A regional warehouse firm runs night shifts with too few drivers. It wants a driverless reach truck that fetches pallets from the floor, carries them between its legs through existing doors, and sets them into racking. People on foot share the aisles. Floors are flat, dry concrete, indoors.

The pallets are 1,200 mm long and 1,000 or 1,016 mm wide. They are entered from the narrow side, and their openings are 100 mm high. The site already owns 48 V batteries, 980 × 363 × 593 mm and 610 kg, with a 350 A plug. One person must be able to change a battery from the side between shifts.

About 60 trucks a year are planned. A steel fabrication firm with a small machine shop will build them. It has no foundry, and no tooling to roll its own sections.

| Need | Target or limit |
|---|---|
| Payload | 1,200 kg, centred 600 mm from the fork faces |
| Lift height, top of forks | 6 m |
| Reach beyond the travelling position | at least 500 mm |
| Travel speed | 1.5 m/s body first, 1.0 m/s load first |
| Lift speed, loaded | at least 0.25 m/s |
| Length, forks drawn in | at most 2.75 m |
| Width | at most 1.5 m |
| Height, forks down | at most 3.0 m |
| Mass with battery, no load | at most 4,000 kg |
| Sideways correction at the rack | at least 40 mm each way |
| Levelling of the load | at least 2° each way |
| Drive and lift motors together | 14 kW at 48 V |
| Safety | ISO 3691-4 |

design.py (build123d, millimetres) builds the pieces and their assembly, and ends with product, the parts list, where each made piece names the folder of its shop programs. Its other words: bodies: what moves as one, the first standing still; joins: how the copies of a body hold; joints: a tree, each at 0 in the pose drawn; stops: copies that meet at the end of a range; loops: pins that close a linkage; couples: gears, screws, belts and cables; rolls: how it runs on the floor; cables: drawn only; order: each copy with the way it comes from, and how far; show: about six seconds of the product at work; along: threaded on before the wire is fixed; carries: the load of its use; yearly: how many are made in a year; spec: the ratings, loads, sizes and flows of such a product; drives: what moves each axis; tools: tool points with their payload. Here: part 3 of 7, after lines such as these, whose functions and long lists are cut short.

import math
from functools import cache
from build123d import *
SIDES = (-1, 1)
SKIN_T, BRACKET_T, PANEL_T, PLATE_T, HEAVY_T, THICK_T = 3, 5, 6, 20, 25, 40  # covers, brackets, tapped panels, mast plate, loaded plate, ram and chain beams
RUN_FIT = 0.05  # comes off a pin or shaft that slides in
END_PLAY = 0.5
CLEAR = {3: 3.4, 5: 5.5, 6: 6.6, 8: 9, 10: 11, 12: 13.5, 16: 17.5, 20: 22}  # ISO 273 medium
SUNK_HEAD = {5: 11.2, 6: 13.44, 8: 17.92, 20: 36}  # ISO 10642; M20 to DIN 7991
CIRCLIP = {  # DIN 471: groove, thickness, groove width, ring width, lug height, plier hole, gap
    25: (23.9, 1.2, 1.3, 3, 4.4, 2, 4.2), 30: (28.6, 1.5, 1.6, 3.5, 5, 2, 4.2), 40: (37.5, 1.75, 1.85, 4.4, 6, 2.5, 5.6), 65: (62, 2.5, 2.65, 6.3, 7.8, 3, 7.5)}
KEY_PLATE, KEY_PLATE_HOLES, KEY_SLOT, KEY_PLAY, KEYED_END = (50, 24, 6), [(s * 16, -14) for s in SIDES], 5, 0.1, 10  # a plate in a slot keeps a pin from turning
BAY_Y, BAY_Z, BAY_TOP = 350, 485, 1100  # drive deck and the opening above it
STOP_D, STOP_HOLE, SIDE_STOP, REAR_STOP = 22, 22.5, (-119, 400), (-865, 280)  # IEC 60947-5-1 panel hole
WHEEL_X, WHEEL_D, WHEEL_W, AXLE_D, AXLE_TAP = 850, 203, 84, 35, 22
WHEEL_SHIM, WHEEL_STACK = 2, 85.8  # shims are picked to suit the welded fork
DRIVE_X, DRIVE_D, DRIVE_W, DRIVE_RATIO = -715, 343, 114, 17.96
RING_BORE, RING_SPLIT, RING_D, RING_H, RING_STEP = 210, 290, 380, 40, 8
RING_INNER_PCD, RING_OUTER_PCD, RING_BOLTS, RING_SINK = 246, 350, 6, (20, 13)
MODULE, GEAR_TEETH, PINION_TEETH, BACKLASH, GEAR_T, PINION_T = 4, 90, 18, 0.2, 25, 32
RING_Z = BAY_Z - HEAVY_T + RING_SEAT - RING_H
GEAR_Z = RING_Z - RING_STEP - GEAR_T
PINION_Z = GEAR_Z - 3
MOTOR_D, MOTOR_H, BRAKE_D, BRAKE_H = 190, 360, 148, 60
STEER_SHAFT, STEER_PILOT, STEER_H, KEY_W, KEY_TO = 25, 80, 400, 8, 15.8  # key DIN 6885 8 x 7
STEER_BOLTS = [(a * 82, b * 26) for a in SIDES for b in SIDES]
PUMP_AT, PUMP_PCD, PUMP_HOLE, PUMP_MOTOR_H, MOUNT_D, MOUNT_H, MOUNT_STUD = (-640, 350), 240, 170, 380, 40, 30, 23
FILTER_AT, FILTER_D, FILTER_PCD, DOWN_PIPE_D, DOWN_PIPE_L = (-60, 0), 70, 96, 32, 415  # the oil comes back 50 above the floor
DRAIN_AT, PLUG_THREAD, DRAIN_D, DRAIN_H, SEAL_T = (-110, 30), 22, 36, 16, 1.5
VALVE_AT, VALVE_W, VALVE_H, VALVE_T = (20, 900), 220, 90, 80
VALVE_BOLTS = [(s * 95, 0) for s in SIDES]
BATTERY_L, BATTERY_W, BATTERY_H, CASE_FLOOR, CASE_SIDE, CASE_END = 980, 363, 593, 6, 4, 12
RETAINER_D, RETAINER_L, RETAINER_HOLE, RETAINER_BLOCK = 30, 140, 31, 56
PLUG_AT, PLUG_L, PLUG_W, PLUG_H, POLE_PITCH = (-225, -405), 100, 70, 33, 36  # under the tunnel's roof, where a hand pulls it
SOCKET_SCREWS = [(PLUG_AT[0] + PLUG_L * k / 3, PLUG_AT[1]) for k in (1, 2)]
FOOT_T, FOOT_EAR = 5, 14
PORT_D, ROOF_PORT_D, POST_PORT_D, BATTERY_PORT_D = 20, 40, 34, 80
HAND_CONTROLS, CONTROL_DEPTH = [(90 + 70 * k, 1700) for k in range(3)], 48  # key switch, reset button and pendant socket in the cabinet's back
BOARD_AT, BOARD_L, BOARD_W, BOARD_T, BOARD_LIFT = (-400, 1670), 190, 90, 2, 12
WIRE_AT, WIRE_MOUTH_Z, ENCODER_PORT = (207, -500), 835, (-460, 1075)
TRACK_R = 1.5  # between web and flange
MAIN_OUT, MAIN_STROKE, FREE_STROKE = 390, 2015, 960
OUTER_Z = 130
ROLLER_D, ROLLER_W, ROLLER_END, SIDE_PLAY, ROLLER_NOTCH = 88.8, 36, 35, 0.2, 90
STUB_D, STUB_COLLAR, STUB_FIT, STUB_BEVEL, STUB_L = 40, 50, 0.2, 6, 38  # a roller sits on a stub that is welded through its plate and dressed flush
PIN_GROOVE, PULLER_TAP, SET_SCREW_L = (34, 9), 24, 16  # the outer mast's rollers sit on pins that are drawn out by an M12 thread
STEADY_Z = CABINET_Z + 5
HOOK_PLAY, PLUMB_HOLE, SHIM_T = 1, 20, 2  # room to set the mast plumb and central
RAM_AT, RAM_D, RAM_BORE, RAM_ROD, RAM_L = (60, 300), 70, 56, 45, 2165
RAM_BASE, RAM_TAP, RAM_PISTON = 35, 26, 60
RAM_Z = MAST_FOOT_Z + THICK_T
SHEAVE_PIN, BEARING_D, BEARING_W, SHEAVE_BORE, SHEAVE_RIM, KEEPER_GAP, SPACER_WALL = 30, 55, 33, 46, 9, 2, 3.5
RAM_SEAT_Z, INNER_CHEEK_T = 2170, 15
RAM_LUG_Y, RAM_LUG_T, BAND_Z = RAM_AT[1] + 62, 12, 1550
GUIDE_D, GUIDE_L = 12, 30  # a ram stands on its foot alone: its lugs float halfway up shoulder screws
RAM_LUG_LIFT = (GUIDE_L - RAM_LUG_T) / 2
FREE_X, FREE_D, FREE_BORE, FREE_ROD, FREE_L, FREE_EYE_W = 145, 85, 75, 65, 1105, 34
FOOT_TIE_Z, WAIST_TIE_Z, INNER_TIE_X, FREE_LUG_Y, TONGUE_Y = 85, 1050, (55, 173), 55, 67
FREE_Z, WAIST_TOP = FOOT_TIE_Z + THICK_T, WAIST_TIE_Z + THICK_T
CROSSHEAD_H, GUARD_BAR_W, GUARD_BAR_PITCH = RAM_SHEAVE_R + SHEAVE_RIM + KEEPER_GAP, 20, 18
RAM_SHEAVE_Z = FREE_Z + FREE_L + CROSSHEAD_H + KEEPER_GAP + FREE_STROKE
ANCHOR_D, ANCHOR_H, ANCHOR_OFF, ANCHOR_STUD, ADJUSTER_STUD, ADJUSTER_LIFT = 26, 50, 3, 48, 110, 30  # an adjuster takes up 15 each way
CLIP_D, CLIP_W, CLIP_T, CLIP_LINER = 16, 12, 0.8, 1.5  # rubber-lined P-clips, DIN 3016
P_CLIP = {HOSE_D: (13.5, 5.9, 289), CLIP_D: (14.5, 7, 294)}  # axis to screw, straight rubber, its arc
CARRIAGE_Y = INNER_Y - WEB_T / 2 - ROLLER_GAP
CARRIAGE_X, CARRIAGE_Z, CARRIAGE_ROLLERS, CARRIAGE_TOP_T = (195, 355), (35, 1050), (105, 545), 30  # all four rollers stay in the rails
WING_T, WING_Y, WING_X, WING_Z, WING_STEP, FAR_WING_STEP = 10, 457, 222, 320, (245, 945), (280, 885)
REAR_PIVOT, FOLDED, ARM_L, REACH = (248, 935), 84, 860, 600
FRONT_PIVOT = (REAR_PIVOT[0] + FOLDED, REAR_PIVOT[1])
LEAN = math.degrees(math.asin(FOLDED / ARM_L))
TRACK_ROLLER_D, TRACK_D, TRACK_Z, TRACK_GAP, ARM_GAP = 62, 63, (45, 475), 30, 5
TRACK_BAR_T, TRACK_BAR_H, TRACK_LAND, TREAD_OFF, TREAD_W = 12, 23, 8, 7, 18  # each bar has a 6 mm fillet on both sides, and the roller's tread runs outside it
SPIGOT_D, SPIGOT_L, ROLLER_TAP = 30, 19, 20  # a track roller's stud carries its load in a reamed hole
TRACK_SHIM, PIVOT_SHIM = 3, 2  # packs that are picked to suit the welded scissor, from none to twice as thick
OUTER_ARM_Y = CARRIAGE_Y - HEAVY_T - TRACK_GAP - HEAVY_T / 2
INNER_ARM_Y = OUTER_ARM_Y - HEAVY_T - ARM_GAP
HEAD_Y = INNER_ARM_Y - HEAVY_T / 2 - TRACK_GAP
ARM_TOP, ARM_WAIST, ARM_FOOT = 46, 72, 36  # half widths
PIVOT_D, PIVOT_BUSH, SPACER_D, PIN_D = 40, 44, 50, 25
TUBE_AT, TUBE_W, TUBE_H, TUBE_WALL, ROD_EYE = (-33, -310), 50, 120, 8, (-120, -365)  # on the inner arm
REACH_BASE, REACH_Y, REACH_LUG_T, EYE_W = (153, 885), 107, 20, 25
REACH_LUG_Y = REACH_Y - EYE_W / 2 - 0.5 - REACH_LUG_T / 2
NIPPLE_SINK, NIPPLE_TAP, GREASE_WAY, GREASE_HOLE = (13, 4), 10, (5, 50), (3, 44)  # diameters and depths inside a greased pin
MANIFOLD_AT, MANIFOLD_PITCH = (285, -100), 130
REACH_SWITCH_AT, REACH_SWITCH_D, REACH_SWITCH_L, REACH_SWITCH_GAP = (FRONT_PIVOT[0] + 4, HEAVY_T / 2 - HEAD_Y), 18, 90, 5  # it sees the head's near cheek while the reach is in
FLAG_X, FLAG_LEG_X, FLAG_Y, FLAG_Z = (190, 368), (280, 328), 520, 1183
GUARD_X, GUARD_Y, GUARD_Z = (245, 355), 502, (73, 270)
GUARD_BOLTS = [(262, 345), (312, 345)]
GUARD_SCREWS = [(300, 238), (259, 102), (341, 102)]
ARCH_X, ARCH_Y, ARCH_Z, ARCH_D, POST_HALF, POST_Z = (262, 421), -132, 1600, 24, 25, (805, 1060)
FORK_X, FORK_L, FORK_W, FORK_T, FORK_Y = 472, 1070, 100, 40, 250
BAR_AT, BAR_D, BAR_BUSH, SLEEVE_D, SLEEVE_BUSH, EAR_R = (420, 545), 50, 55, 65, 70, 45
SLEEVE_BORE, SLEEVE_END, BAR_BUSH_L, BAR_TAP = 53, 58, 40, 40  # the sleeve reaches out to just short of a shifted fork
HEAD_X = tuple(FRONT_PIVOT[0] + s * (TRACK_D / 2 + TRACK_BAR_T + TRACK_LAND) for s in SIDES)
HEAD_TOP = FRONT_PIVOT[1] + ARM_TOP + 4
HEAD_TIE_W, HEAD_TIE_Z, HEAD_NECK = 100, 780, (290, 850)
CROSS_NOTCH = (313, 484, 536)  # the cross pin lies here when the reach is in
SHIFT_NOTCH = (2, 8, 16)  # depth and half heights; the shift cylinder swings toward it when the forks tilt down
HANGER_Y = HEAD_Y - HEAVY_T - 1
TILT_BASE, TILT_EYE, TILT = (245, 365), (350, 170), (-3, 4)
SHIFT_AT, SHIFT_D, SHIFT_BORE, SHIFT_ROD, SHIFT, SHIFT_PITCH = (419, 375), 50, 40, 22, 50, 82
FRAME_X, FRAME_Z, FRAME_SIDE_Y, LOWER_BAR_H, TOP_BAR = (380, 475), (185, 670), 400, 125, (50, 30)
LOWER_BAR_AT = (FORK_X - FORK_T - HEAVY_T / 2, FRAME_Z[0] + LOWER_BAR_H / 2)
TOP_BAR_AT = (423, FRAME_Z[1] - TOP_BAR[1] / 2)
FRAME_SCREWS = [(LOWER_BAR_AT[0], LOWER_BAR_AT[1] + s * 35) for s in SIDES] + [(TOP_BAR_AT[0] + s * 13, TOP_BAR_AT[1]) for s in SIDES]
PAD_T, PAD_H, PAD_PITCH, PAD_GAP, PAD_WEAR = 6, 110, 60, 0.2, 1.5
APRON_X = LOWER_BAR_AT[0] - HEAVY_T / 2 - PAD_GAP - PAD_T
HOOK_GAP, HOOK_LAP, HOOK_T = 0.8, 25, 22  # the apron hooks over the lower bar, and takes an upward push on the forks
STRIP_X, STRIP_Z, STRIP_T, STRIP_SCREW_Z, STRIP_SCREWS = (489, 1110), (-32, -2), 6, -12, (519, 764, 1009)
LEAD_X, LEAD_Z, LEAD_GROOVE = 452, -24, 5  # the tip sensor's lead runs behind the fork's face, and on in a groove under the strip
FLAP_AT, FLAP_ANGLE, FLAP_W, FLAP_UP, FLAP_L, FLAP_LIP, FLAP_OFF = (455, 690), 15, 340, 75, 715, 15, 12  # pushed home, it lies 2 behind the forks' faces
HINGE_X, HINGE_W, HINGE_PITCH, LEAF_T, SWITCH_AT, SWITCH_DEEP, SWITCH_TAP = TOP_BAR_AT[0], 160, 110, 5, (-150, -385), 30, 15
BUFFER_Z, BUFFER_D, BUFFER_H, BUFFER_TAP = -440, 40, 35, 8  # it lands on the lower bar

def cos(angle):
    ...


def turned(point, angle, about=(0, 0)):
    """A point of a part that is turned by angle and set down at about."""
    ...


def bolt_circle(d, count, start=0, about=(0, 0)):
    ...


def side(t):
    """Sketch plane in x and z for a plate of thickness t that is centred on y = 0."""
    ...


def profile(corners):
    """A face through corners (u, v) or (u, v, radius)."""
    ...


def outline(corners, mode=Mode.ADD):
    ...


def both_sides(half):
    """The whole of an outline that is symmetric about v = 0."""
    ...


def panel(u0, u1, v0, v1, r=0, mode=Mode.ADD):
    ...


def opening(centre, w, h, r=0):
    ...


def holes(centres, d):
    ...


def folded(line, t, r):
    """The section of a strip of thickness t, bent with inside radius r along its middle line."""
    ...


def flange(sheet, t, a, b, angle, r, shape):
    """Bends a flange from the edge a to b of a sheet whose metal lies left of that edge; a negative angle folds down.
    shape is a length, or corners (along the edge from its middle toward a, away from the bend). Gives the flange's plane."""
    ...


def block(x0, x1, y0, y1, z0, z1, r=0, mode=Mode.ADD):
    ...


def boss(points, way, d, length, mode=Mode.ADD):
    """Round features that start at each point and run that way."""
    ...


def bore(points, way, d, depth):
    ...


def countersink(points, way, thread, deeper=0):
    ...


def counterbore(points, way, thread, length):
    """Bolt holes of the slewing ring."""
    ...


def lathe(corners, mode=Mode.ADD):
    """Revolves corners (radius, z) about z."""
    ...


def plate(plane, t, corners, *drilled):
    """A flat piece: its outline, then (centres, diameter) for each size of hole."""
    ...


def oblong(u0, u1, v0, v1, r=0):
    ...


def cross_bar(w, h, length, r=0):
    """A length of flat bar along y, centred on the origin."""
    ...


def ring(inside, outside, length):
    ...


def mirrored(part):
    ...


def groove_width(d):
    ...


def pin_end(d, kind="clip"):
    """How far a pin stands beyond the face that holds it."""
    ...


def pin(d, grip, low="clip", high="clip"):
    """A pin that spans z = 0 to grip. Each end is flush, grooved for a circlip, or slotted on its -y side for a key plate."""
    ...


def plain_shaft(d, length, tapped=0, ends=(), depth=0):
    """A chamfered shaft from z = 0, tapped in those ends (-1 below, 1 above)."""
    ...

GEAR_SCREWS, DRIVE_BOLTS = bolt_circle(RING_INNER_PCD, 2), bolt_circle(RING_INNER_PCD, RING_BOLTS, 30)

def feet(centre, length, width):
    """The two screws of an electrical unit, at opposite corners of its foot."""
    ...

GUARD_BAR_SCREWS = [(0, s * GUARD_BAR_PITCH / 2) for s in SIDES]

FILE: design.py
def make_wire_flag():  # carries the end of the height encoder's wire
    t, r = BRACKET_T, 1.2 * BRACKET_T
    y = WING_T - WING_Y - r
    sheet = Plane.XY.offset(FLAG_Z - t)
    with BuildPart() as flag:
        with BuildSketch(sheet):
            outline([(FLAG_X[0], -FLAG_Y, 6), (FLAG_X[1], -FLAG_Y, 6), (FLAG_X[1], y), (FLAG_X[0], y)])
            holes([WIRE_AT], 5)
        extrude(amount=t)
        half, leg = (FLAG_X[1] - FLAG_LEG_X[0]) / 2, FLAG_Z - t - r - CARRIAGE_Z[1]
        step = FLAG_LEG_X[1] - FLAG_LEG_X[0] - half
        flange(sheet, t, (FLAG_X[1], y), (FLAG_LEG_X[0], y), -90, r, [(half, leg - 4), (step, leg - 4), (step, leg + 60), (-half, leg + 60)])
    return flag.part


def make_scanner_guard():
    t = BRACKET_T
    y0, y1, top = -WING_Y - t / 2, -GUARD_Y + t / 2, GUARD_BOLTS[0][1] + 16
    with BuildPart() as guard:
        with BuildSketch(Plane.YZ.offset(GUARD_X[0])):
            add(folded([(y0, top), (y0, GUARD_Z[1] + 35), (y1, GUARD_Z[1]), (y1, GUARD_Z[0])], t, 1.2 * t))
        extrude(amount=GUARD_X[1] - GUARD_X[0])
        bore([(x, y0 - t, z) for x, z in GUARD_BOLTS], (0, 1, 0), CLEAR[8], 2 * t)
        bore([(x, y1 - t, z) for x, z in GUARD_SCREWS], (0, 1, 0), CLEAR[6], 2 * t)
    return guard.part


# Scissor: each arm hangs along -z from its upper pivot

def arm(lobe, *drilled):
    front = [(ARM_TOP - 2, 50, 40), (ARM_WAIST, -ARM_L / 2, 200), (ARM_FOOT - 2, -ARM_L - ARM_FOOT, 30)]
    rear = [(-u, v, r) for u, v, r in reversed(front)]
    with BuildPart() as scissor_arm:
        with BuildSketch(side(HEAVY_T)):
            outline(front + (rear[:1] + lobe + rear[2:] if lobe else rear))
            holes([(0, 0), (0, -ARM_L / 2)], PIVOT_BUSH)
            holes([(0, -ARM_L)], SPIGOT_D)
            for centres, d in drilled:
                holes(centres, d)
        extrude(amount=HEAVY_T)
        countersink([(0, HEAVY_T / 2, -ARM_L)], (0, -1, 0), 20)
    return scissor_arm.part


ROD_LOBE = [(ROD_EYE[0] - 30, ROD_EYE[1] - 28, 25), (ROD_EYE[0] - 30, ROD_EYE[1] + 20, 25)]
TUBE_BACK = TUBE_AT[0] - TUBE_W / 2


def make_outer_arm():
    return arm([])


def make_inner_arm():
    return arm([(-ARM_WAIST, -ARM_L / 2, 20), *ROD_LOBE, (TUBE_BACK - 8, ROD_EYE[1] + 62, 10), (TUBE_BACK - 8, TUBE_AT[1] + TUBE_H / 2 + 10, 50)], ([ROD_EYE], PIN_D))


def make_near_inner_arm():
    return mirrored(make_inner_arm())


def make_cross_tube():
    length = 2 * INNER_ARM_Y - HEAVY_T
    with BuildPart() as tube:
        with BuildSketch(side(length)):
            RectangleRounded(TUBE_W, TUBE_H, 1.5 * TUBE_WALL)
            RectangleRounded(TUBE_W - 2 * TUBE_WALL, TUBE_H - 2 * TUBE_WALL, 0.5 * TUBE_WALL, mode=Mode.SUBTRACT)
        extrude(amount=length)
    return tube.part


def make_rod_lug():
    low = TUBE_AT[1] - TUBE_H / 2 + 1.5 * TUBE_WALL
    return plate(side(REACH_LUG_T), REACH_LUG_T, [(TUBE_BACK, low), (ROD_EYE[0] + 15, ROD_EYE[1] - 28, 20), *ROD_LOBE, (TUBE_BACK, ROD_EYE[1] + 68)], ([ROD_EYE], PIN_D))


def make_rear_shaft():
    return pin(PIVOT_D, 2 * CARRIAGE_Y, "flush", "key")


SHAFT_Y = OUTER_ARM_Y + HEAVY_T / 2 + PIVOT_SHIM


def make_front_shaft():
    return pin(PIVOT_D, 2 * SHAFT_Y)


def make_cross_pin():  # runs through all four arms, and keeps them from cocking
    return pin(PIVOT_D, 2 * SHAFT_Y)


def make_key_plate():
    length, width, t = KEY_PLATE
    return plate(Plane.XY, t, oblong(-length / 2, length / 2, -width, 0, 3), (KEY_PLATE_HOLES, CLEAR[6]))


def make_pivot_spacer():  # cut to suit the welded gap
    return ring(PIVOT_D + 1, SPACER_D, TRACK_GAP + HEAVY_T + ARM_GAP - 2 * END_PLAY)


def make_thrust_washer():
    return ring(PIVOT_D + 0.5, 2 * ARM_TOP, ARM_GAP)


REACH_PIN_Y = REACH_LUG_Y - REACH_LUG_T / 2


def make_reach_base_pin():
    grip = CARRIAGE_Y - REACH_PIN_Y
    end = grip + pin_end(PIN_D)
    with BuildPart() as greased:
        add(pin(PIN_D, grip))
        for d, depth in (NIPPLE_SINK, (6, NIPPLE_SINK[1] + NIPPLE_TAP), GREASE_WAY):
            bore([(0, 0, end)], (0, 0, -1), d, depth)
        bore([(0, 0, end - GREASE_HOLE[1])], (1, 0, 0), GREASE_HOLE[0], PIN_D)
    return greased.part


def make_reach_rod_pin():
    return pin(PIN_D, INNER_ARM_Y + HEAVY_T / 2 - REACH_PIN_Y)


# Reach head and tilting apron

def make_head_cheek():
    (x0, x1), (bx, bz), (tx, tz), top = HEAD_X, BAR_AT, TILT_BASE, HEAD_TOP
    (deep, low, high), (relief, floor, mouth), sz = CROSS_NOTCH, SHIFT_NOTCH, SHIFT_AT[1]
    notch = [(x1, sz - mouth, 10), (x1 - relief, sz - floor, 30), (x1 - relief, sz + floor, 30), (x1, sz + mouth, 10)]
    return plate(side(HEAVY_T), HEAVY_T, [(x0, TRACK_Z[0]), (x1, TRACK_Z[0]), *notch, (x1, bz - 80, 10), (bx + EAR_R, bz - 42, 40), (bx + EAR_R, bz + 42, 40), (x1, bz + 80, 10),
                                          (x1, top, 45), (HEAD_NECK[0], top, 40), (*HEAD_NECK, 50), (x0, HEAD_NECK[1] - 30, 50),
                                          (x0, high), (deep, high, 20), (deep, low, 20), (x0, low), (x0, tz + 45, 8), (tx - 30, tz + 25, 25), (tx - 30, tz - 25, 25), (x0, tz - 60, 8)],
                 ([FRONT_PIVOT], PIVOT_D), ([BAR_AT], SLEEVE_BUSH), ([TILT_BASE], PIN_D))


def make_hose_post():  # holds the head's end of the arched hose bundle
    t = BRACKET_T
    y, z = t / 2 - HEAD_Y, POST_Z[1] - t / 2
    with BuildPart() as post:
        with BuildSketch(Plane.YZ.offset(HEAD_X[1])):
            add(folded([(y, POST_Z[0]), (y, z), (ARCH_Y - POST_HALF, z)], t, 1.2 * t))
        extrude(amount=ARCH_X[1] + POST_HALF - HEAD_X[1])
        bore([(ARCH_X[1], ARCH_Y, POST_Z[1])], (0, 0, -1), POST_PORT_D, t)
    return post.part


def make_head_tie():
    return cross_bar(HEAD_TIE_W, PLATE_T, 2 * (HEAD_Y - HEAVY_T))


SHIFT_BOLTS = [(SHIFT_AT[0] + 6, SHIFT_AT[1] + s * SHIFT_PITCH / 2) for s in SIDES]


def make_apron_hanger():
    (bx, bz), (ex, ez), (sx, sz), face = BAR_AT, TILT_EYE, SHIFT_AT, APRON_X - PLATE_T
    r, low = SHIFT_D / 2 + 0.5, FRAME_Z[0] + LOWER_BAR_H + 8
    hook, tip = FORK_X - FORK_T + HOOK_GAP, FRAME_Z[0] + LOWER_BAR_H - HOOK_LAP
    return plate(side(PLATE_T), PLATE_T, [(ex - 28, ez - 32, 26), (face, ez - 32, 20), (face, low - 8), (face + 20, low), (hook, low, 5), (hook, tip, 3), (hook + HOOK_T, tip, 8),
                                          (hook + HOOK_T, sz - r, 5), (sx - r, sz - r, r - 1), (sx - r, sz + r, r - 1), (sx + 30, sz + r), (sx + 30, bz - 90, 40), (bx + EAR_R, bz - 40, 40), (bx + EAR_R, bz + EAR_R, 40),
                                          (bx - EAR_R, bz + EAR_R, 40), (ex - 20, sz, 100)],
                 ([BAR_AT], SLEEVE_D), ([TILT_EYE], PIN_D), (SHIFT_BOLTS, CLEAR[10]))


PAD_SCREWS = [(s * PAD_PITCH / 2, 0) for s in SIDES]


def make_apron_plate():
    return plate(Plane.YZ, PLATE_T, oblong(-HANGER_Y, HANGER_Y, -PAD_H / 2 - 3, PAD_H / 2 + 3), (PAD_SCREWS, 5))


def make_thrust_pad():
    with BuildPart() as pad:
        with BuildSketch(Plane.YZ):
            RectangleRounded(2 * HANGER_Y - 6, PAD_H, 5)
            holes(PAD_SCREWS, CLEAR[5])
        extrude(amount=PAD_T)
        countersink([(PAD_T, *p) for p in PAD_SCREWS], (-1, 0, 0), 5, PAD_WEAR)
    return pad.part


def make_tilt_sleeve():
    with BuildPart() as sleeve:
        add(pin(SLEEVE_D, 2 * HEAD_Y))
        bore([(0, 0, -pin_end(SLEEVE_D))], (0, 0, 1), SLEEVE_BORE, 2 * (HEAD_Y + pin_end(SLEEVE_D)))
        for s in SIDES:
            bore([(0, 0, HEAD_Y + s * (HEAD_Y + pin_end(SLEEVE_D)))], (0, 0, -s), BAR_BUSH, BAR_BUSH_L)
    return sleeve.part

def make_tilt_base_pin():
    return pin(PIN_D, 2 * HEAD_Y)


def make_tilt_rod_pin():  # the head's cheeks shut it in
    return plain_shaft(PIN_D - RUN_FIT, 2 * (HANGER_Y + END_PLAY))


# Fork frame

def make_fork_bar():
    return plain_shaft(BAR_D - RUN_FIT, 2 * FRAME_SIDE_Y, 16, SIDES, BAR_TAP)


def make_frame_side():
    (x0, x1), (z0, z1) = FRAME_X, FRAME_Z
    return plate(side(PLATE_T), PLATE_T, [(x0, z0, 4), (x1 - 12, z0, 4), (x1, z0 + 150), (x1, z1, 4), (x0, z1, 4)], ([BAR_AT], CLEAR[16]), ([SHIFT_AT], CLEAR[12]), (FRAME_SCREWS, CLEAR[10]))


def frame_bar(centre, w, h, screws, *drilled):
    """A bar between the frame's sides, tapped in both ends; then (points, way, diameter, depth) for its other holes."""
    with BuildPart() as bar:
        with BuildSketch(side(2 * FRAME_SIDE_Y)):
            Rectangle(w, h)
        extrude(amount=2 * FRAME_SIDE_Y)
        for s in SIDES:
            bore([(x - centre[0], s * FRAME_SIDE_Y, z - centre[1]) for x, z in screws], (0, -s, 0), 10, 26)
        for row in drilled:
            bore(*row)
    return bar.part


def make_lower_bar():
    return frame_bar(LOWER_BAR_AT, HEAVY_T, LOWER_BAR_H, FRAME_SCREWS[:2], ([(-HEAVY_T / 2, s * FORK_Y, 0) for s in SIDES], (1, 0, 0), CLEAR[12], HEAVY_T))


def make_top_bar():
    return frame_bar(TOP_BAR_AT, *TOP_BAR, FRAME_SCREWS[2:], ([(HINGE_X - TOP_BAR_AT[0], s * HINGE_PITCH / 2, TOP_BAR[1] / 2) for s in SIDES], (0, 0, -1), 6, 18))


def make_fork_strip():  # covers the lead of the fork-tip sensor, and stays below the blade's top
    (x0, x1), (z0, z1) = STRIP_X, STRIP_Z
    return plate(side(STRIP_T), STRIP_T, [(x0, z0, 3), (x1 - 90, z0), (x1, z0 + 3, 8), (x1, z1 - 3, 8), (x1 - 90, z1), (x0, z1, 3)], ([(x, STRIP_SCREW_Z) for x in STRIP_SCREWS], CLEAR[6]))


FLAP_SCREWS = [(s * HINGE_PITCH / 2, -28) for s in SIDES]
SWITCH_SCREWS = [(SWITCH_AT[0], SWITCH_AT[1] + s * 14) for s in SIDES]


def make_load_flap():  # hangs along -z from its hinge; a pallet pushes it upright
    t = SKIN_T
    x, y = FLAP_OFF + t / 2, (FLAP_W - t) / 2
    with BuildPart() as flap:
        with BuildSketch(Plane.XY.offset(-FLAP_L)):
            add(folded([(FLAP_OFF + t - FLAP_LIP, -y), (x, -y), (x, y), (FLAP_OFF + t - FLAP_LIP, y)], t, t))
        extrude(amount=FLAP_L + FLAP_UP)
        bore([(FLAP_OFF, *p) for p in FLAP_SCREWS + SWITCH_SCREWS], (1, 0, 0), CLEAR[5], t)
        bore([(FLAP_OFF, 0, BUFFER_Z)], (1, 0, 0), CLEAR[8], t)
    return flap.part


# Standard parts

UP, DOWN, FORE, AFT, NEAR, FAR = (0, 0, 1), (0, 0, -1), (1, 0, 0), (-1, 0, 0), (0, -1, 0), (0, 1, 0)
HEX_HEAD = {6: (10, 4), 8: (13, 5.3), 10: (16, 6.4), 12: (18, 7.5), 16: (24, 10)}  # ISO 4017: across flats, height
CAP_HEAD = {3: (5.5, 2.5), 5: (8.5, 4), 6: (10, 5), 12: (18, 10)}  # ISO 4762: diameter, socket
BUTTON_HEAD = {5: (9.5, 2.75, 3), 6: (10.5, 3.3, 4), 8: (14, 4.4, 5), 10: (17.5, 5.5, 6)}  # ISO 7380: diameter, height, socket
NUT_H, LOCK_NUT_H = {8: 6.8, 10: 8.4, 16: 14.8}, {8: 9.2, 10: 11.4, 16: 19.6}  # ISO 4032, ISO 7040
PANEL_NUT, THIN_NUT, SWITCH_NUT = (27, 3), (16, 5), (24, 4)  # M22 x 1.5, M10 x 1 and M18 x 1: across flats, height


def hexagon(across, z0, z1, mode=Mode.ADD):
    add(Solid.extrude(Pos(0, 0, z0) * profile(bolt_circle(across / cos(30), 6)), (0, 0, z1 - z0)), mode=mode)


def shank(d, length):
    return [(0, -length), (d / 2 - 0.6, -length), (d / 2, 0.6 - length)]


@cache
def make_bolt(d, length):
    across, high = HEX_HEAD[d]
    with BuildPart() as bolt:
        hexagon(across, 0, high)
        lathe(shank(d, length) + [(d / 2, 0), (0, 0)])
    return bolt.part


@cache
def make_cap_screw(d, length):
    head, socket = CAP_HEAD[d]
    with BuildPart() as screw:
        lathe(shank(d, length) + [(d / 2, 0), (head / 2, 0), (head / 2, 0.9 * d), (head / 2 - 0.1 * d, d), (0, d)])
        hexagon(socket, 0.45 * d, d, Mode.SUBTRACT)
    return screw.part


@cache
def make_button_screw(d, length):
    head, high, socket = BUTTON_HEAD[d]
    with BuildPart() as screw:
        lathe(shank(d, length) + [(d / 2, 0), (head / 2, 0), (head / 2, 0.15 * high), (0.38 * head, 0.7 * high), (0.65 * socket, high), (0, high)])
        hexagon(socket, 0.4 * high, high, Mode.SUBTRACT)
    return screw.part


@cache
def make_sunk_screw(d, length):
    head = SUNK_HEAD[d]
    with BuildPart() as screw:
        lathe(shank(d, length) + [(d / 2, (d - head) / 2 - 0.2), (head / 2, -0.2), (0, -0.2)])
        hexagon(0.6 * d, -0.4 * d, 0, Mode.SUBTRACT)
    return screw.part


@cache
def make_nut(d, across, high):
    with BuildPart() as nut:
        hexagon(across, 0, high)
        bore([(0, 0, 0)], UP, d, high)
    return nut.part


@cache
def make_lock_nut(d):
    across = HEX_HEAD[d][0]
    with BuildPart() as nut:
        add(make_nut(d, across, NUT_H[d]))
        lathe([(d / 2, NUT_H[d]), (0.47 * across, NUT_H[d]), (0.4 * across, LOCK_NUT_H[d]), (d / 2, LOCK_NUT_H[d])])
    return nut.part


def make_set_screw():  # ISO 4026
    with BuildPart() as screw:
        lathe(shank(8, SET_SCREW_L) + [(4, 0), (0, 0)])
        hexagon(4, -5, 0, Mode.SUBTRACT)
    return screw.part


def make_shoulder_screw():  # ISO 7379
    r, top = GUIDE_D / 2, GUIDE_L + 8
    with BuildPart() as screw:
        lathe(shank(10, 16) + [(5, -3), (4, -3), (4, 0), (r, 0), (r, GUIDE_L), (9, GUIDE_L), (9, top - 0.7), (8.3, top), (0, top)])
        hexagon(6, top - 5, top, Mode.SUBTRACT)
    return screw.part


def make_drain_plug():  # DIN 908
    with BuildPart() as plug:
        lathe(shank(PLUG_THREAD, 14) + [(PLUG_THREAD / 2, 0), (13.5, 0), (13.5, 4), (0, 4)])
        hexagon(10, -3.5, 4, Mode.SUBTRACT)
    return plug.part


def make_ram_band():  # DIN 3017
    r = RAM_D / 2
    with BuildPart() as band:
        add(ring(RAM_D, RAM_D + 1.4, 9))
        block(-11, 11, -r - 10, -r - 0.2, -1, 10, 2)
        boss([(11, -r - 5.5, 4.5)], FORE, 8, 7)
    return band.part


def make_drop_pin():  # ISO 2341 B
    r, tip = RETAINER_D / 2, -RETAINER_L
    with BuildPart() as drop_pin:
        lathe([(0, tip), (r - 1.6, tip), (r, tip + 4), (r, 0), (22, 0), (22, 6), (20, 8), (0, 8)])
        bore([(0, -r, tip + 10)], FAR, 8, RETAINER_D)
    return drop_pin.part


def make_clip_band(d):  # the cable runs along y
    axis, screw = d / 2 + CLIP_LINER + CLIP_T, P_CLIP[d][0]
    r, bend, upper, end = axis - CLIP_T / 2, 1.5 + CLIP_T / 2, 1.5 * CLIP_T + 0.2, screw + CLIP_W / 2
    fall = math.degrees(math.asin((axis - upper - bend) / (r + bend)))
    knee = (r + bend) * cos(fall)
    with BuildPart() as band:
        with BuildLine(Plane.XZ) as path:
            Line((end, CLIP_T / 2), (0, CLIP_T / 2))
            CenterArc((0, axis), r, -90, -270 - fall)
            CenterArc((knee, upper + bend), bend, 180 - fall, 90 + fall)
            Line((knee, upper), (end, upper))
        with BuildSketch(Plane((end, 0, CLIP_T / 2), x_dir=FAR, z_dir=AFT)):
            Rectangle(CLIP_W, CLIP_T)
        sweep(path=path.line)
        bore([(screw, 0, 0)], UP, 5.3, 2 * upper)
        fillet(band.edges().filter_by(Axis.Z).group_by(Axis.X)[-1], 0.4 * CLIP_W)
    return band.part


def make_clip_liner(d):
    _, straight, arc = P_CLIP[d]
    with BuildPart() as liner:
        with BuildSketch(Plane.YZ) as channel:
            panel(-CLIP_W / 2 - 1.2, CLIP_W / 2 + 1.2, -0.8, CLIP_T + CLIP_LINER)
            opening((0, CLIP_T / 2), CLIP_W + 0.1, CLIP_T + 0.1)
            opening((0, -0.5), CLIP_W - 4, 1.2)
        extrude(amount=straight)
        revolve(channel.sketch, axis=Axis((0, 0, d / 2 + CLIP_LINER + CLIP_T), FAR), revolution_arc=arc)
        split(bisect_by=Plane.XY)
    return liner.part


@cache
def make_circlip(d):
    groove, t, _, wide, lug, hole, gap = CIRCLIP[d]
    inner, across = groove / 2, gap / 2 + hole
    with BuildPart() as clip:
        with BuildSketch() as flat:
            with Locations((0, 0.2 * wide)):
                Circle(inner + 0.8 * wide)
            with Locations((-across, -0.6 * inner), (across, -0.6 * inner)):
                Rectangle(2 * hole, inner + lug, align=(Align.CENTER, Align.MAX))
            Circle(inner + lug, mode=Mode.INTERSECT)
            Circle(inner, mode=Mode.SUBTRACT)
            Rectangle(gap, inner + 2 * lug, align=(Align.CENTER, Align.MAX), mode=Mode.SUBTRACT)
            fillet(flat.vertices(), 0.15 * wide)
            holes([(s * across, -math.sqrt((inner + lug - hole) ** 2 - across**2)) for s in SIDES], hole)
        extrude(amount=t)
    return clip.part


def make_standoff():
    with BuildPart() as standoff:
        hexagon(5.5, 0, BOARD_LIFT)
        boss([(0, 0, 0)], DOWN, 3, 5)
        bore([(0, 0, BOARD_LIFT)], DOWN, 3, 8)
    return standoff.part


def make_mast_roller():  # the rim of its outer ring takes the side thrust on the rail's web
    bore_r, r, w = STUB_D / 2, ROLLER_D / 2, ROLLER_W
    with BuildPart() as mast_roller:
        lathe([(bore_r + 1, 0), (r - 0.5, 0), (r, 0.5), (r, w - TRACK_R), (r - TRACK_R, w), (r - 9, w), (r - 9, w - 1.5), (bore_r, w - 1.5), (bore_r, 1)])
    return mast_roller.part


def make_track_roller():  # z = 0 is its shoulder; its thrust face runs on the cheek, between the bars' fillets
    r, spigot, hub, face = TRACK_ROLLER_D / 2, (SPIGOT_D - 0.02) / 2, 21, TRACK_GAP - TRACK_SHIM - SIDE_PLAY
    z1 = TRACK_GAP - TRACK_SHIM - TREAD_OFF
    z0 = z1 - TREAD_W
    with BuildPart() as track_roller:
        lathe([(hub, 0), (hub, z0), (r - 1, z0), (r, z0 + 1), (r, z1 - 1), (r - 1, z1), (r / 2, z1), (r / 2, face), (0, face),
               (0, ROLLER_TAP), (10, ROLLER_TAP), (10, -SPIGOT_L), (spigot - 1, -SPIGOT_L), (spigot, 1 - SPIGOT_L), (spigot, 0)])
    return track_roller.part


def make_bearing_inner():
    r, low, high = SHEAVE_PIN / 2, -END_PLAY, BEARING_W + END_PLAY
    with BuildPart() as inner:
        lathe([(r, low), (20, low), (20, 3), (24, 3), (24, BEARING_W - 3), (20, BEARING_W - 3), (20, high), (r, high)])
    return inner.part


def make_bearing_outer():
    r = BEARING_D / 2
    with BuildPart() as outer:
        lathe([(20.1, 0), (r - 1, 0), (r, 1), (r, BEARING_W - 1), (r - 1, BEARING_W), (20.1, BEARING_W), (20.1, BEARING_W - 2.9), (24.1, BEARING_W - 2.9), (24.1, 2.9), (20.1, 2.9)])
    return outer.part


def make_grease_nipple():  # DIN 3405 D
    with BuildPart() as nipple:
        hexagon(7, 0, 3)
        lathe(shank(6, 5) + [(3, 0), (0, 0)])
        lathe([(0, 1), (2.5, 3), (0, 3)], Mode.SUBTRACT)
    return nipple.part


def make_chain_anchor(length):
    with BuildPart() as anchor:
        lathe(shank(16, length) + [(8, 0), (ANCHOR_D / 2, 0), (ANCHOR_D / 2, ANCHOR_H, 4), (0, ANCHOR_H)])
        block(-ANCHOR_D, ANCHOR_D, -3, 3, ANCHOR_H - 22, ANCHOR_H, mode=Mode.SUBTRACT)
    return anchor.part


# Wheels, drive and hydraulic units

def make_load_wheel():
    w, r = WHEEL_W / 2, WHEEL_D / 2 - 20
    with BuildPart() as hub:
        lathe([(36.1, -w), (48, -w), (52, 8 - w), (r - 12, 8 - w), (r - 8, -w), (r, -w), (r, w), (r - 8, w), (r - 12, w - 8), (52, w - 8), (48, w), (36.1, w), (36.1, 20), (30, 20), (30, -20), (36.1, -20)])
    return hub.part


def tyre(d, width, thick):
    with BuildPart() as tread:
        lathe([(d / 2 - thick, -width / 2), (d / 2, -width / 2, 6), (d / 2, width / 2, 6), (d / 2 - thick, width / 2)])
    return tread.part


def make_load_tyre():
    return tyre(WHEEL_D, WHEEL_W, 20)


def make_wheel_bearings():
    r, w = AXLE_D / 2, WHEEL_STACK / 2
    half = [(r, w), (23, w), (23, WHEEL_W / 2), (36, WHEEL_W / 2), (36, 20.1), (23, 20.1)]
    with BuildPart() as bearings:
        lathe(both_sides(half))
    return bearings.part


def make_drive_tyre():
    return tyre(DRIVE_D, DRIVE_W, 36)


def make_drive_hub():  # the axle runs along -z into the gearbox
    w, r = DRIVE_W / 2, DRIVE_D / 2 - 36
    with BuildPart() as hub:
        lathe([(0, -w - 85), (40, -w - 85), (40, -w - 60), (30, -w - 60), (30, -w), (r, -w), (r, w), (r - 14, w), (r - 18, -15), (0, -15)])
        boss([(*p, -15) for p in bolt_circle(110, 5)], UP, 22, 14)
    return hub.part


def make_drive_gearbox():
    axle, y = (0, -DRIVE_W / 2 - 4, DRIVE_D / 2), -DRIVE_W / 2 - 4
    pilot, top = (RING_BORE - RUN_FIT) / 2, RING_Z + RING_H
    with BuildPart() as gearbox:
        boss([(0, 0, GEAR_Z)], DOWN, RING_SPLIT - 4, 20)
        lathe([(0, GEAR_Z), (pilot, GEAR_Z), (pilot, top - 6), (pilot - 3, top), (0, top)])
        boss([axle], NEAR, 220, 100)
        block(-60, 60, y - 66, y, DRIVE_D / 2, GEAR_Z - 20, 20)
        bore([axle], NEAR, 60.2, 82)
        bore([(0, -DRIVE_W / 2 - 59.9, DRIVE_D / 2)], NEAR, 80.2, 25.2)
        bore([(*p, GEAR_Z) for p in DRIVE_BOLTS], DOWN, 12, 20)
    return gearbox.part


def motor(d, high):
    """An upright motor with a slotted end shield, inside a BuildPart."""
    lathe([(0, 0), (d / 2, 0), (d / 2, 40), (d / 2 - 5, 40), (d / 2 - 5, high - 80), (d / 2, high - 80), (d / 2, high, 8), (0, high)])
    add([Rot(0, 0, 30 * k) * Solid.make_box(12, d / 14, 45, Plane((d / 2 - 10, -d / 28, high - 65))) for k in range(12)], mode=Mode.SUBTRACT)


def make_traction_motor():
    with BuildPart() as traction:
        motor(MOTOR_D, MOTOR_H)
        boss([(*p, MOTOR_H) for p in bolt_circle(MOTOR_D - 22, 12)[:2] + bolt_circle(MOTOR_D - 22, 12)[-1:]], UP, 12, 15)
    return traction.part


def make_traction_brake():
    with BuildPart() as brake:
        lathe([(0, 0), (BRAKE_D / 2, 0), (BRAKE_D / 2, 10), (60, 10), (60, 18), (BRAKE_D / 2, 18), (BRAKE_D / 2, BRAKE_H, 3), (28, BRAKE_H), (28, BRAKE_H + 22, 3), (0, BRAKE_H + 22)])
    return brake.part


def make_ring_outer():
    r = RING_SPLIT / 2 + 0.1
    with BuildPart() as outer:
        lathe([(r, 0), (RING_D / 2, 0), (RING_D / 2, RING_H - 1), (RING_D / 2 - 1, RING_H), (r, RING_H), (r, 24.1), (r + 10, 24.1), (r + 10, 7.9), (r, 7.9)])
        counterbore([(*p, 0) for p in bolt_circle(RING_OUTER_PCD, RING_BOLTS)], UP, 12, RING_H)
    return outer.part


def make_ring_inner():
    r = RING_SPLIT / 2
    with BuildPart() as inner:
        lathe([(RING_BORE / 2, -RING_STEP), (r, -RING_STEP), (r, 8), (r + 10, 8), (r + 10, 24), (r, 24), (r, RING_H - RING_STEP), (RING_BORE / 2, RING_H - RING_STEP)])
        counterbore([(*p, RING_H - RING_STEP) for p in DRIVE_BOLTS], DOWN, 12, RING_H)
        bore([(*p, -RING_STEP) for p in GEAR_SCREWS], UP, 8, 16)
    return inner.part


def make_steering_motor():
    pilot = (STEER_PILOT - RUN_FIT) / 2
    with BuildPart() as gear_motor:
        lathe([(0, -20), (pilot - 1, -20), (pilot, -19), (pilot, 0), (52, 0), (52, 130), (65, 130), (65, STEER_H - 40, 8), (30, STEER_H - 40), (30, STEER_H, 3), (0, STEER_H)])
        block(-98, 98, -45, 45, 0, 14, 12)
        bore([(*p, 0) for p in STEER_BOLTS], UP, CLEAR[10], 14)
        bore([(0, 0, -20)], UP, 32.1, 60)
        bore([(0, 0, 19.9)], UP, 44.2, 20.2)
    return gear_motor.part


def make_steering_shaft():
    r, root, low, slot = (STEER_SHAFT - 0.02) / 2, CIRCLIP[STEER_SHAFT][0] / 2, PINION_Z - BAY_Z, groove_width(STEER_SHAFT)
    with BuildPart() as shaft:
        lathe([(0, low - 6), (r - 1, low - 6), (r, low - 5), (r, low - END_PLAY - slot), (root, low - END_PLAY - slot), (root, low - END_PLAY), (r, low - END_PLAY),
               (r, low + PINION_T), (16, low + PINION_T), (16, 20), (22, 20), (22, 40), (0, 40)])
        block(0, KEY_TO - 0.3, 0.01 - KEY_W / 2, KEY_W / 2 - 0.01, low + 3, low + PINION_T - 3)
    return shaft.part


def make_pump_motor():
    with BuildPart() as pump_motor:
        motor(MOTOR_D, PUMP_MOTOR_H)
        boss([(0, 0, 0)], UP, PUMP_PCD + MOUNT_D, 12)
        boss([(s * 30, 0, PUMP_MOTOR_H) for s in (-1, 0, 1)], UP, 12, 15)
        bore([(*p, 0) for p in bolt_circle(PUMP_PCD, 3)], UP, CLEAR[8], 12)
    return pump_motor.part


def make_gear_pump():
    with BuildPart() as pump:
        block(-50, 50, -55, 55, -130, -16, 18)
        boss([(0, 0, 0)], DOWN, 140, 16)
    return pump.part


def make_rubber_mount():
    with BuildPart() as mount:
        lathe(shank(8, MOUNT_STUD) + [(4, 0), (MOUNT_D / 2, 0), (MOUNT_D / 2, MOUNT_H), (4, MOUNT_H), (4, MOUNT_H + MOUNT_STUD), (0, MOUNT_H + MOUNT_STUD)])
    return mount.part


def make_flap_buffer():
    with BuildPart() as buffer:
        boss([(0, 0, 0)], UP, BUFFER_D, BUFFER_H)
        bore([(0, 0, 0), (0, 0, BUFFER_H - BUFFER_TAP)], UP, 8, BUFFER_TAP)
    return buffer.part


def make_oil_filter():
    r = DOWN_PIPE_D / 2
    with BuildPart() as oil_filter:
        lathe([(0, -150), (r - 1.5, -150), (r - 1.5, -DOWN_PIPE_L), (r, -DOWN_PIPE_L), (r, -150), (FILTER_D / 2, -150, 8), (FILTER_D / 2, 0), (38, 0), (38, 55, 8), (0, 55)])
        block(-FILTER_PCD / 2 - 10, FILTER_PCD / 2 + 10, -16, 16, 0, 10, 8)
        bore([(*p, 0) for p in bolt_circle(FILTER_PCD, 2)], UP, CLEAR[6], 10)
    return oil_filter.part


def make_dipstick():  # reaches 30 below the level of a full tank
    with BuildPart() as dipstick:
        lathe([(0, -95), (3, -95), (3, -12), (PLUG_THREAD / 2, -12), (PLUG_THREAD / 2, 0), (16, 0), (16, 8), (20, 10), (20, 26, 3), (0, 26)])
    return dipstick.part


def make_valve_block():  # lies on z = 0; x is across the truck and y is up
    with BuildPart() as valves:
        block(-VALVE_W / 2, VALVE_W / 2, -VALVE_H / 2, VALVE_H / 2, 0, 20, 3)
        block(-80, 80, -VALVE_H / 2, VALVE_H / 2, 20, VALVE_T, 3)
        boss([(k * 52, 0, VALVE_T) for k in (-1, 0, 1)], UP, 40, 45)
        boss([(0, -VALVE_H / 2, 52)], NEAR, 24, 50)  # slack-chain pressure switch
        bore([(*p, 0) for p in VALVE_BOLTS], UP, CLEAR[10], 20)
    return valves.part


def make_horn():
    with BuildPart() as horn:
        lathe(shank(8, 14) + [(4, 0), (22, 0), (22, 18), (42, 22), (42, 34, 3), (0, 40)])
    return horn.part


def ram_barrel(d, inside, rod, length, stroke):
    """A plunger ram's barrel, standing on z = 0, inside a BuildPart."""
    top = RAM_BASE + RAM_PISTON + stroke
    lathe([(8, 0), (d / 2, 0), (d / 2, length, 3), (rod / 2 + 0.05, length), (rod / 2 + 0.05, top), (inside / 2, top), (inside / 2, RAM_BASE), (0, RAM_BASE), (0, RAM_TAP), (8, RAM_TAP)])


def make_main_ram():
    z = STEADY_Z + PLATE_T + RAM_LUG_LIFT - RAM_Z
    with BuildPart() as barrel:
        ram_barrel(RAM_D, RAM_BORE, RAM_ROD, RAM_L, MAIN_STROKE)
        block(-15, 15, RAM_BORE / 2 + 2, RAM_LUG_Y - RAM_AT[1] + 14, z, z + RAM_LUG_T)
        bore([(0, RAM_LUG_Y - RAM_AT[1], z)], UP, CLEAR[GUIDE_D], RAM_LUG_T)
    return barrel.part


MAIN_ROD_L = OUTER_Z + RAM_SEAT_Z - SHIM_T - RAM_Z - RAM_BASE


def make_main_plunger():  # hangs from z = 0
    r, head = RAM_ROD / 2, RAM_BORE / 2 - 0.05
    with BuildPart() as plunger:
        lathe([(0, -MAIN_ROD_L), (head, -MAIN_ROD_L), (head, RAM_PISTON - MAIN_ROD_L), (r, RAM_PISTON - MAIN_ROD_L), (r, 0), (6, 0), (6, -26), (0, -26)])
    return plunger.part


def make_free_ram():
    z = WAIST_TOP + RAM_LUG_LIFT - FREE_Z
    with BuildPart() as barrel:
        ram_barrel(FREE_D, FREE_BORE, FREE_ROD, FREE_L, FREE_STROKE)
        for s in SIDES:
            block(-15, 15, *sorted((s * (FREE_BORE / 2 + 1), s * TONGUE_Y)), z, z + RAM_LUG_T)
            bore([(0, s * FREE_LUG_Y, z)], UP, CLEAR[GUIDE_D], RAM_LUG_T)
    return barrel.part


def make_free_plunger():  # the crosshead's pin is at the origin
    r, head, foot = FREE_ROD / 2, FREE_BORE / 2 - 0.05, FREE_Z + RAM_BASE + FREE_STROKE - RAM_SHEAVE_Z
    with BuildPart() as plunger:
        lathe([(0, foot), (head, foot), (head, foot + RAM_PISTON), (r, foot + RAM_PISTON), (r, -CROSSHEAD_H), (0, -CROSSHEAD_H)])
        with BuildSketch(side(FREE_EYE_W)):
            outline([(-25, -CROSSHEAD_H), (25, -CROSSHEAD_H), (32, 15, 20), (12, CROSSHEAD_H), (-12, CROSSHEAD_H), (-32, 15, 20)])
            holes([(0, 0)], SHEAVE_PIN)
        extrude(amount=FREE_EYE_W)
        bore([(*p, CROSSHEAD_H) for p in GUARD_BAR_SCREWS], DOWN, 6, 14)
    return plunger.part


def cylinder_barrel(tube, inside, rod, start, stroke, eye):
    """Along z from the base pin, which lies along y from eye[0] to eye[1]."""
    floor, end = start + 15, start + 15 + 28 + stroke + 55
    with BuildPart() as barrel:
        lathe([(0, start), (tube / 2, start, 3), (tube / 2, end, 3), (rod / 2 + 0.05, end), (rod / 2 + 0.05, end - 55), (inside / 2, end - 55), (inside / 2, floor), (0, floor)])
        boss([(0, eye[0], 0)], FAR, 45, eye[1] - eye[0])
        block(-16, 16, -EYE_W / 2, EYE_W / 2, 0, start + 1)
        bore([(0, eye[0], 0)], FAR, PIN_D + 0.1, eye[1] - eye[0])
    return barrel.part


def cylinder_rod(inside, rod, piston, length, eye_w):
    """In its barrel's frame: the piston starts at z = piston, and the eye is at z = length."""
    with BuildPart() as piston_rod:
        lathe([(0, piston), (inside / 2 - 0.05, piston), (inside / 2 - 0.05, piston + 28), (rod / 2, piston + 28), (rod / 2, length - 14), (0, length - 14)])
        boss([(0, -eye_w / 2, length)], FAR, 45, eye_w)
        bore([(0, -eye_w / 2, length)], FAR, PIN_D + 0.1, eye_w)
    return piston_rod.part


REACH_EYE = turned(ROD_EYE, LEAN, REAR_PIVOT)
REACH_STROKE, TILT_STROKE = (0, 86), (-12.5, 17.5)  # from where they stand; the pistons are the end stops
REACH_START, TILT_START = 48, 26


def make_reach_barrel():
    return cylinder_barrel(60, 50, 25, REACH_START, REACH_STROKE[1] - REACH_STROKE[0], (-EYE_W / 2, CARRIAGE_Y - HEAVY_T - REACH_Y - 0.5))


def make_reach_rod():
    return cylinder_rod(50, 25, REACH_START + 15 - REACH_STROKE[0], math.dist(REACH_BASE, REACH_EYE), EYE_W)


def make_tilt_barrel():
    y = HEAD_Y - HEAVY_T - 0.5
    return cylinder_barrel(75, 63, 35, TILT_START, TILT_STROKE[1] - TILT_STROKE[0], (-y, y))


def make_tilt_rod():
    return cylinder_rod(63, 35, TILT_START + 15 - TILT_STROKE[0], math.dist(TILT_BASE, TILT_EYE), 2 * (HANGER_Y - PLATE_T - 0.5))


def make_shift_barrel():
    y, room = HANGER_Y - PLATE_T, SHIFT + 15
    with BuildPart() as barrel:
        boss([(0, -room - 30, 0)], FAR, SHIFT_D, 2 * room + 60)
        block(-SHIFT_D / 2 + 5, 30, -y, 14 - y, -SHIFT_PITCH / 2 - 12, SHIFT_PITCH / 2 + 12)
        bore([(0, -room, 0)], FAR, SHIFT_BORE, 2 * room)
        bore([(0, -room - 30, 0)], FAR, SHIFT_ROD + 0.1, 2 * room + 60)
        bore([(x - SHIFT_AT[0], -y, z - SHIFT_AT[1]) for x, z in SHIFT_BOLTS], FAR, 10, 14)
    return barrel.part


def make_shift_rod():
    with BuildPart() as rod:
        boss([(0, -FRAME_SIDE_Y, 0)], FAR, SHIFT_ROD, 2 * FRAME_SIDE_Y)
        boss([(0, -15, 0)], FAR, SHIFT_BORE - 0.1, 30)
        for s in SIDES:
            bore([(0, s * FRAME_SIDE_Y, 0)], (0, -s, 0), 12, 28)
    return rod.part


def make_manifold():
    with BuildPart() as manifold:
        block(-35, 35, -MANIFOLD_PITCH / 2 - 12, MANIFOLD_PITCH / 2 + 12, 0, 15, 3)
        block(-35, 35, -50, 50, 15, 60, 3)
        boss([(14, s * 28, 60) for s in SIDES], UP, 36, 50)
        bore([(0, s * MANIFOLD_PITCH / 2, 0) for s in SIDES], UP, CLEAR[8], 15)
    return manifold.part


def make_reach_switch():  # its face is at z = 0
    r = REACH_SWITCH_D / 2
    with BuildPart() as switch:
        lathe([(0, 0), (r - 0.6, 0), (r, 0.6), (r, REACH_SWITCH_L - 15), (6, REACH_SWITCH_L - 15), (6, REACH_SWITCH_L), (0, REACH_SWITCH_L)])
    return switch.part


def make_fork():
    (bx, bz), back, tip = BAR_AT, FORK_X - FORK_T, FORK_X + FORK_L
    with BuildPart() as fork:
        with BuildSketch(side(FORK_W)):
            outline([(back, -FORK_T, 45), (tip - 480, -FORK_T), (tip, -22, 6), (tip, -6, 6), (tip - 60, 0), (FORK_X, 0, 14), (FORK_X, bz), (back, bz)])
            with Locations(((FORK_X + bx - EAR_R) / 2, bz)):
                Circle((FORK_X - bx + EAR_R) / 2)
            holes([BAR_AT], BAR_D + 0.2)
        extrude(amount=FORK_W)
        with BuildSketch(Plane.XY.offset(-FORK_T)):
            panel(0, tip, -FORK_W / 2, FORK_W / 2)
            for s in SIDES:
                outline([(tip - 45, s * FORK_W / 2), (tip, s * 28), (tip, s * FORK_W / 2)], Mode.SUBTRACT)
        extrude(amount=bz + 2 * EAR_R, mode=Mode.INTERSECT)
        bore([(back, 0, LOWER_BAR_AT[1])], FORE, 12, 24)
        for s in SIDES:
            bore([(x, s * FORK_W / 2, STRIP_SCREW_Z) for x in STRIP_SCREWS], (0, -s, 0), 6, 14)
            block(FORK_X, STRIP_X[1] - 10, *sorted((s * FORK_W / 2, s * (FORK_W / 2 - LEAD_GROOVE))), LEAD_Z - LEAD_GROOVE / 2, LEAD_Z + LEAD_GROOVE / 2, mode=Mode.SUBTRACT)
    return fork.part


def make_hinge_base():
    y = HINGE_W / 2
    seat, stop = FRAME_Z[1] - FLAP_AT[1], turned((FLAP_OFF - LEAF_T, 40), FLAP_ANGLE)[0]
    with BuildPart() as base:
        block(HINGE_X - FLAP_AT[0] - 14, stop, -y, y, seat, seat + 6)
        boss([(0, -y, 0)], FAR, 8, HINGE_W)
        for s in SIDES:
            boss([(0, s * y, 0)], (0, -s, 0), 13, 30)
            block(stop - 6, stop, *sorted((s * y, s * (y - 30))), seat, 46)
        bore([(HINGE_X - FLAP_AT[0], s * HINGE_PITCH / 2, seat) for s in SIDES], UP, CLEAR[6], 6)
    return base.part


def make_hinge_leaf():
    y = HINGE_W / 2
    with BuildPart() as leaf:
        block(FLAP_OFF - LEAF_T, FLAP_OFF, -y, y, -45, 40)
        boss([(0, 30.2 - y, 0)], FAR, 18, HINGE_W - 60.4)
        bore([(0, -y, 0)], FAR, 8.1, HINGE_W)
        bore([(FLAP_OFF, *p) for p in FLAP_SCREWS], AFT, 5, LEAF_T)
    return leaf.part


def make_flap_switch():
    with BuildPart() as switch:
        block(FLAP_OFF - SWITCH_DEEP, FLAP_OFF, SWITCH_AT[0] - 14, SWITCH_AT[0] + 14, SWITCH_AT[1] - 22, SWITCH_AT[1] + 22, 3)
        bore([(FLAP_OFF, *p) for p in SWITCH_SCREWS], AFT, 5, SWITCH_TAP)
    return switch.part


# Battery, electrical units, sensors and fittings

CELL_TOP = BATTERY_H - 95


def make_battery_case():
    x, y = BATTERY_W / 2, BATTERY_L / 2
    with BuildPart() as case:
        block(-x, x, -y, y, 0, BATTERY_H, 5)
        block(CASE_SIDE - x, x - CASE_SIDE, CASE_END - y, y - CASE_END, CASE_FLOOR, BATTERY_H, mode=Mode.SUBTRACT)
        for s in SIDES:
            block(s * 119 - 36, s * 119 + 36, -y, y, BATTERY_H - 82, BATTERY_H, mode=Mode.SUBTRACT)
        bore([(0, -y, BATTERY_H - 28)], FAR, 32, BATTERY_L)
    return case.part


def make_battery_cells():
    x, y = BATTERY_W / 2 - CASE_SIDE, BATTERY_L / 2 - CASE_END
    with BuildPart() as cells:
        block(-x, x, -y, y, CASE_FLOOR, CELL_TOP)
        boss([(i * 119, (k - 3.5) * 121, CELL_TOP) for i in (-1, 0, 1) for k in range(8)], UP, 48, 45)
    return cells.part

def make_battery_socket():  # hangs from z = 0; the plug comes from -x
    with BuildPart() as half:
        block(0, PLUG_L, -PLUG_W / 2, PLUG_W / 2, -PLUG_H, 0, 3)
        block(0, 20, 8 - PLUG_W / 2, PLUG_W / 2 - 8, 5 - PLUG_H, -5, mode=Mode.SUBTRACT)
        bore([(x - PLUG_AT[0], 0, 0) for x, _ in SOCKET_SCREWS], DOWN, CLEAR[6], PLUG_H)
    return half.part


def make_battery_plug():
    with BuildPart() as half:
        block(-PLUG_L, 0, -PLUG_W / 2, PLUG_W / 2, -PLUG_H, -1, 3)
        block(0, 20, 8 - PLUG_W / 2, PLUG_W / 2 - 8, 5 - PLUG_H, -5)
        block(-PLUG_L + 10, -10, -PLUG_W / 2 - 35, 0, -24, -10, 10)
        block(-PLUG_L + 20, -20, -PLUG_W / 2 - 25, -PLUG_W / 2, -24, -10, 5, Mode.SUBTRACT)
    return half.part


def make_unit(length, width, high):
    """An electrical unit on a foot with two screw holes."""
    x, y = length / 2 - FOOT_EAR, width / 2
    with BuildPart() as unit:
        block(-length / 2, length / 2, -y, y, 0, FOOT_T, 3)
        block(-x, x, -y, y, FOOT_T, high, 5)
        bore([(*p, 0) for p in feet((0, 0), length, width)], UP, CLEAR[5], FOOT_T)
    return unit.part


def make_stop_button():
    with BuildPart() as body:
        lathe([(0, -48), (10, -48), (10, -11), (STOP_D / 2, -11), (STOP_D / 2, 1), (15, 1), (15, 12, 1.2), (6, 12), (6, 8), (9, 8), (9, 4), (0, 4)])
    return body.part


def make_stop_head():
    with BuildPart() as head:
        lathe([(0, 4), (9, 4), (9, 8), (6, 8), (6, 12), (12, 12), (12, 22), (20, 24), (20, 38, 8), (0, 39)])
    return head.part


def panel_device():
    """Barrel, bezel and contact block for a 22.5 hole, inside a BuildPart."""
    lathe([(0, -CONTROL_DEPTH), (10, -CONTROL_DEPTH), (10, -11), (STOP_D / 2, -11), (STOP_D / 2, 0), (15, 0), (15, 9, 1.5), (0, 9)])


def make_key_switch():
    with BuildPart() as switch:
        panel_device()
        with BuildSketch(Plane.YZ.offset(-1)):
            panel(-4, 4, 9, 24)
            panel(-12, 12, 22, 42, 7)
        extrude(amount=2)
    return switch.part


def make_reset_button():
    with BuildPart() as button:
        panel_device()
        lathe([(0, 9), (11, 9), (11, 11, 1), (0, 11)])
    return button.part


def make_pendant_socket():
    with BuildPart() as receptacle:
        panel_device()
        bore([(0, 0, 9)], DOWN, 12, 9)
        boss([(0, 0, 0)], UP, 8.4, 8.5)
    return receptacle.part
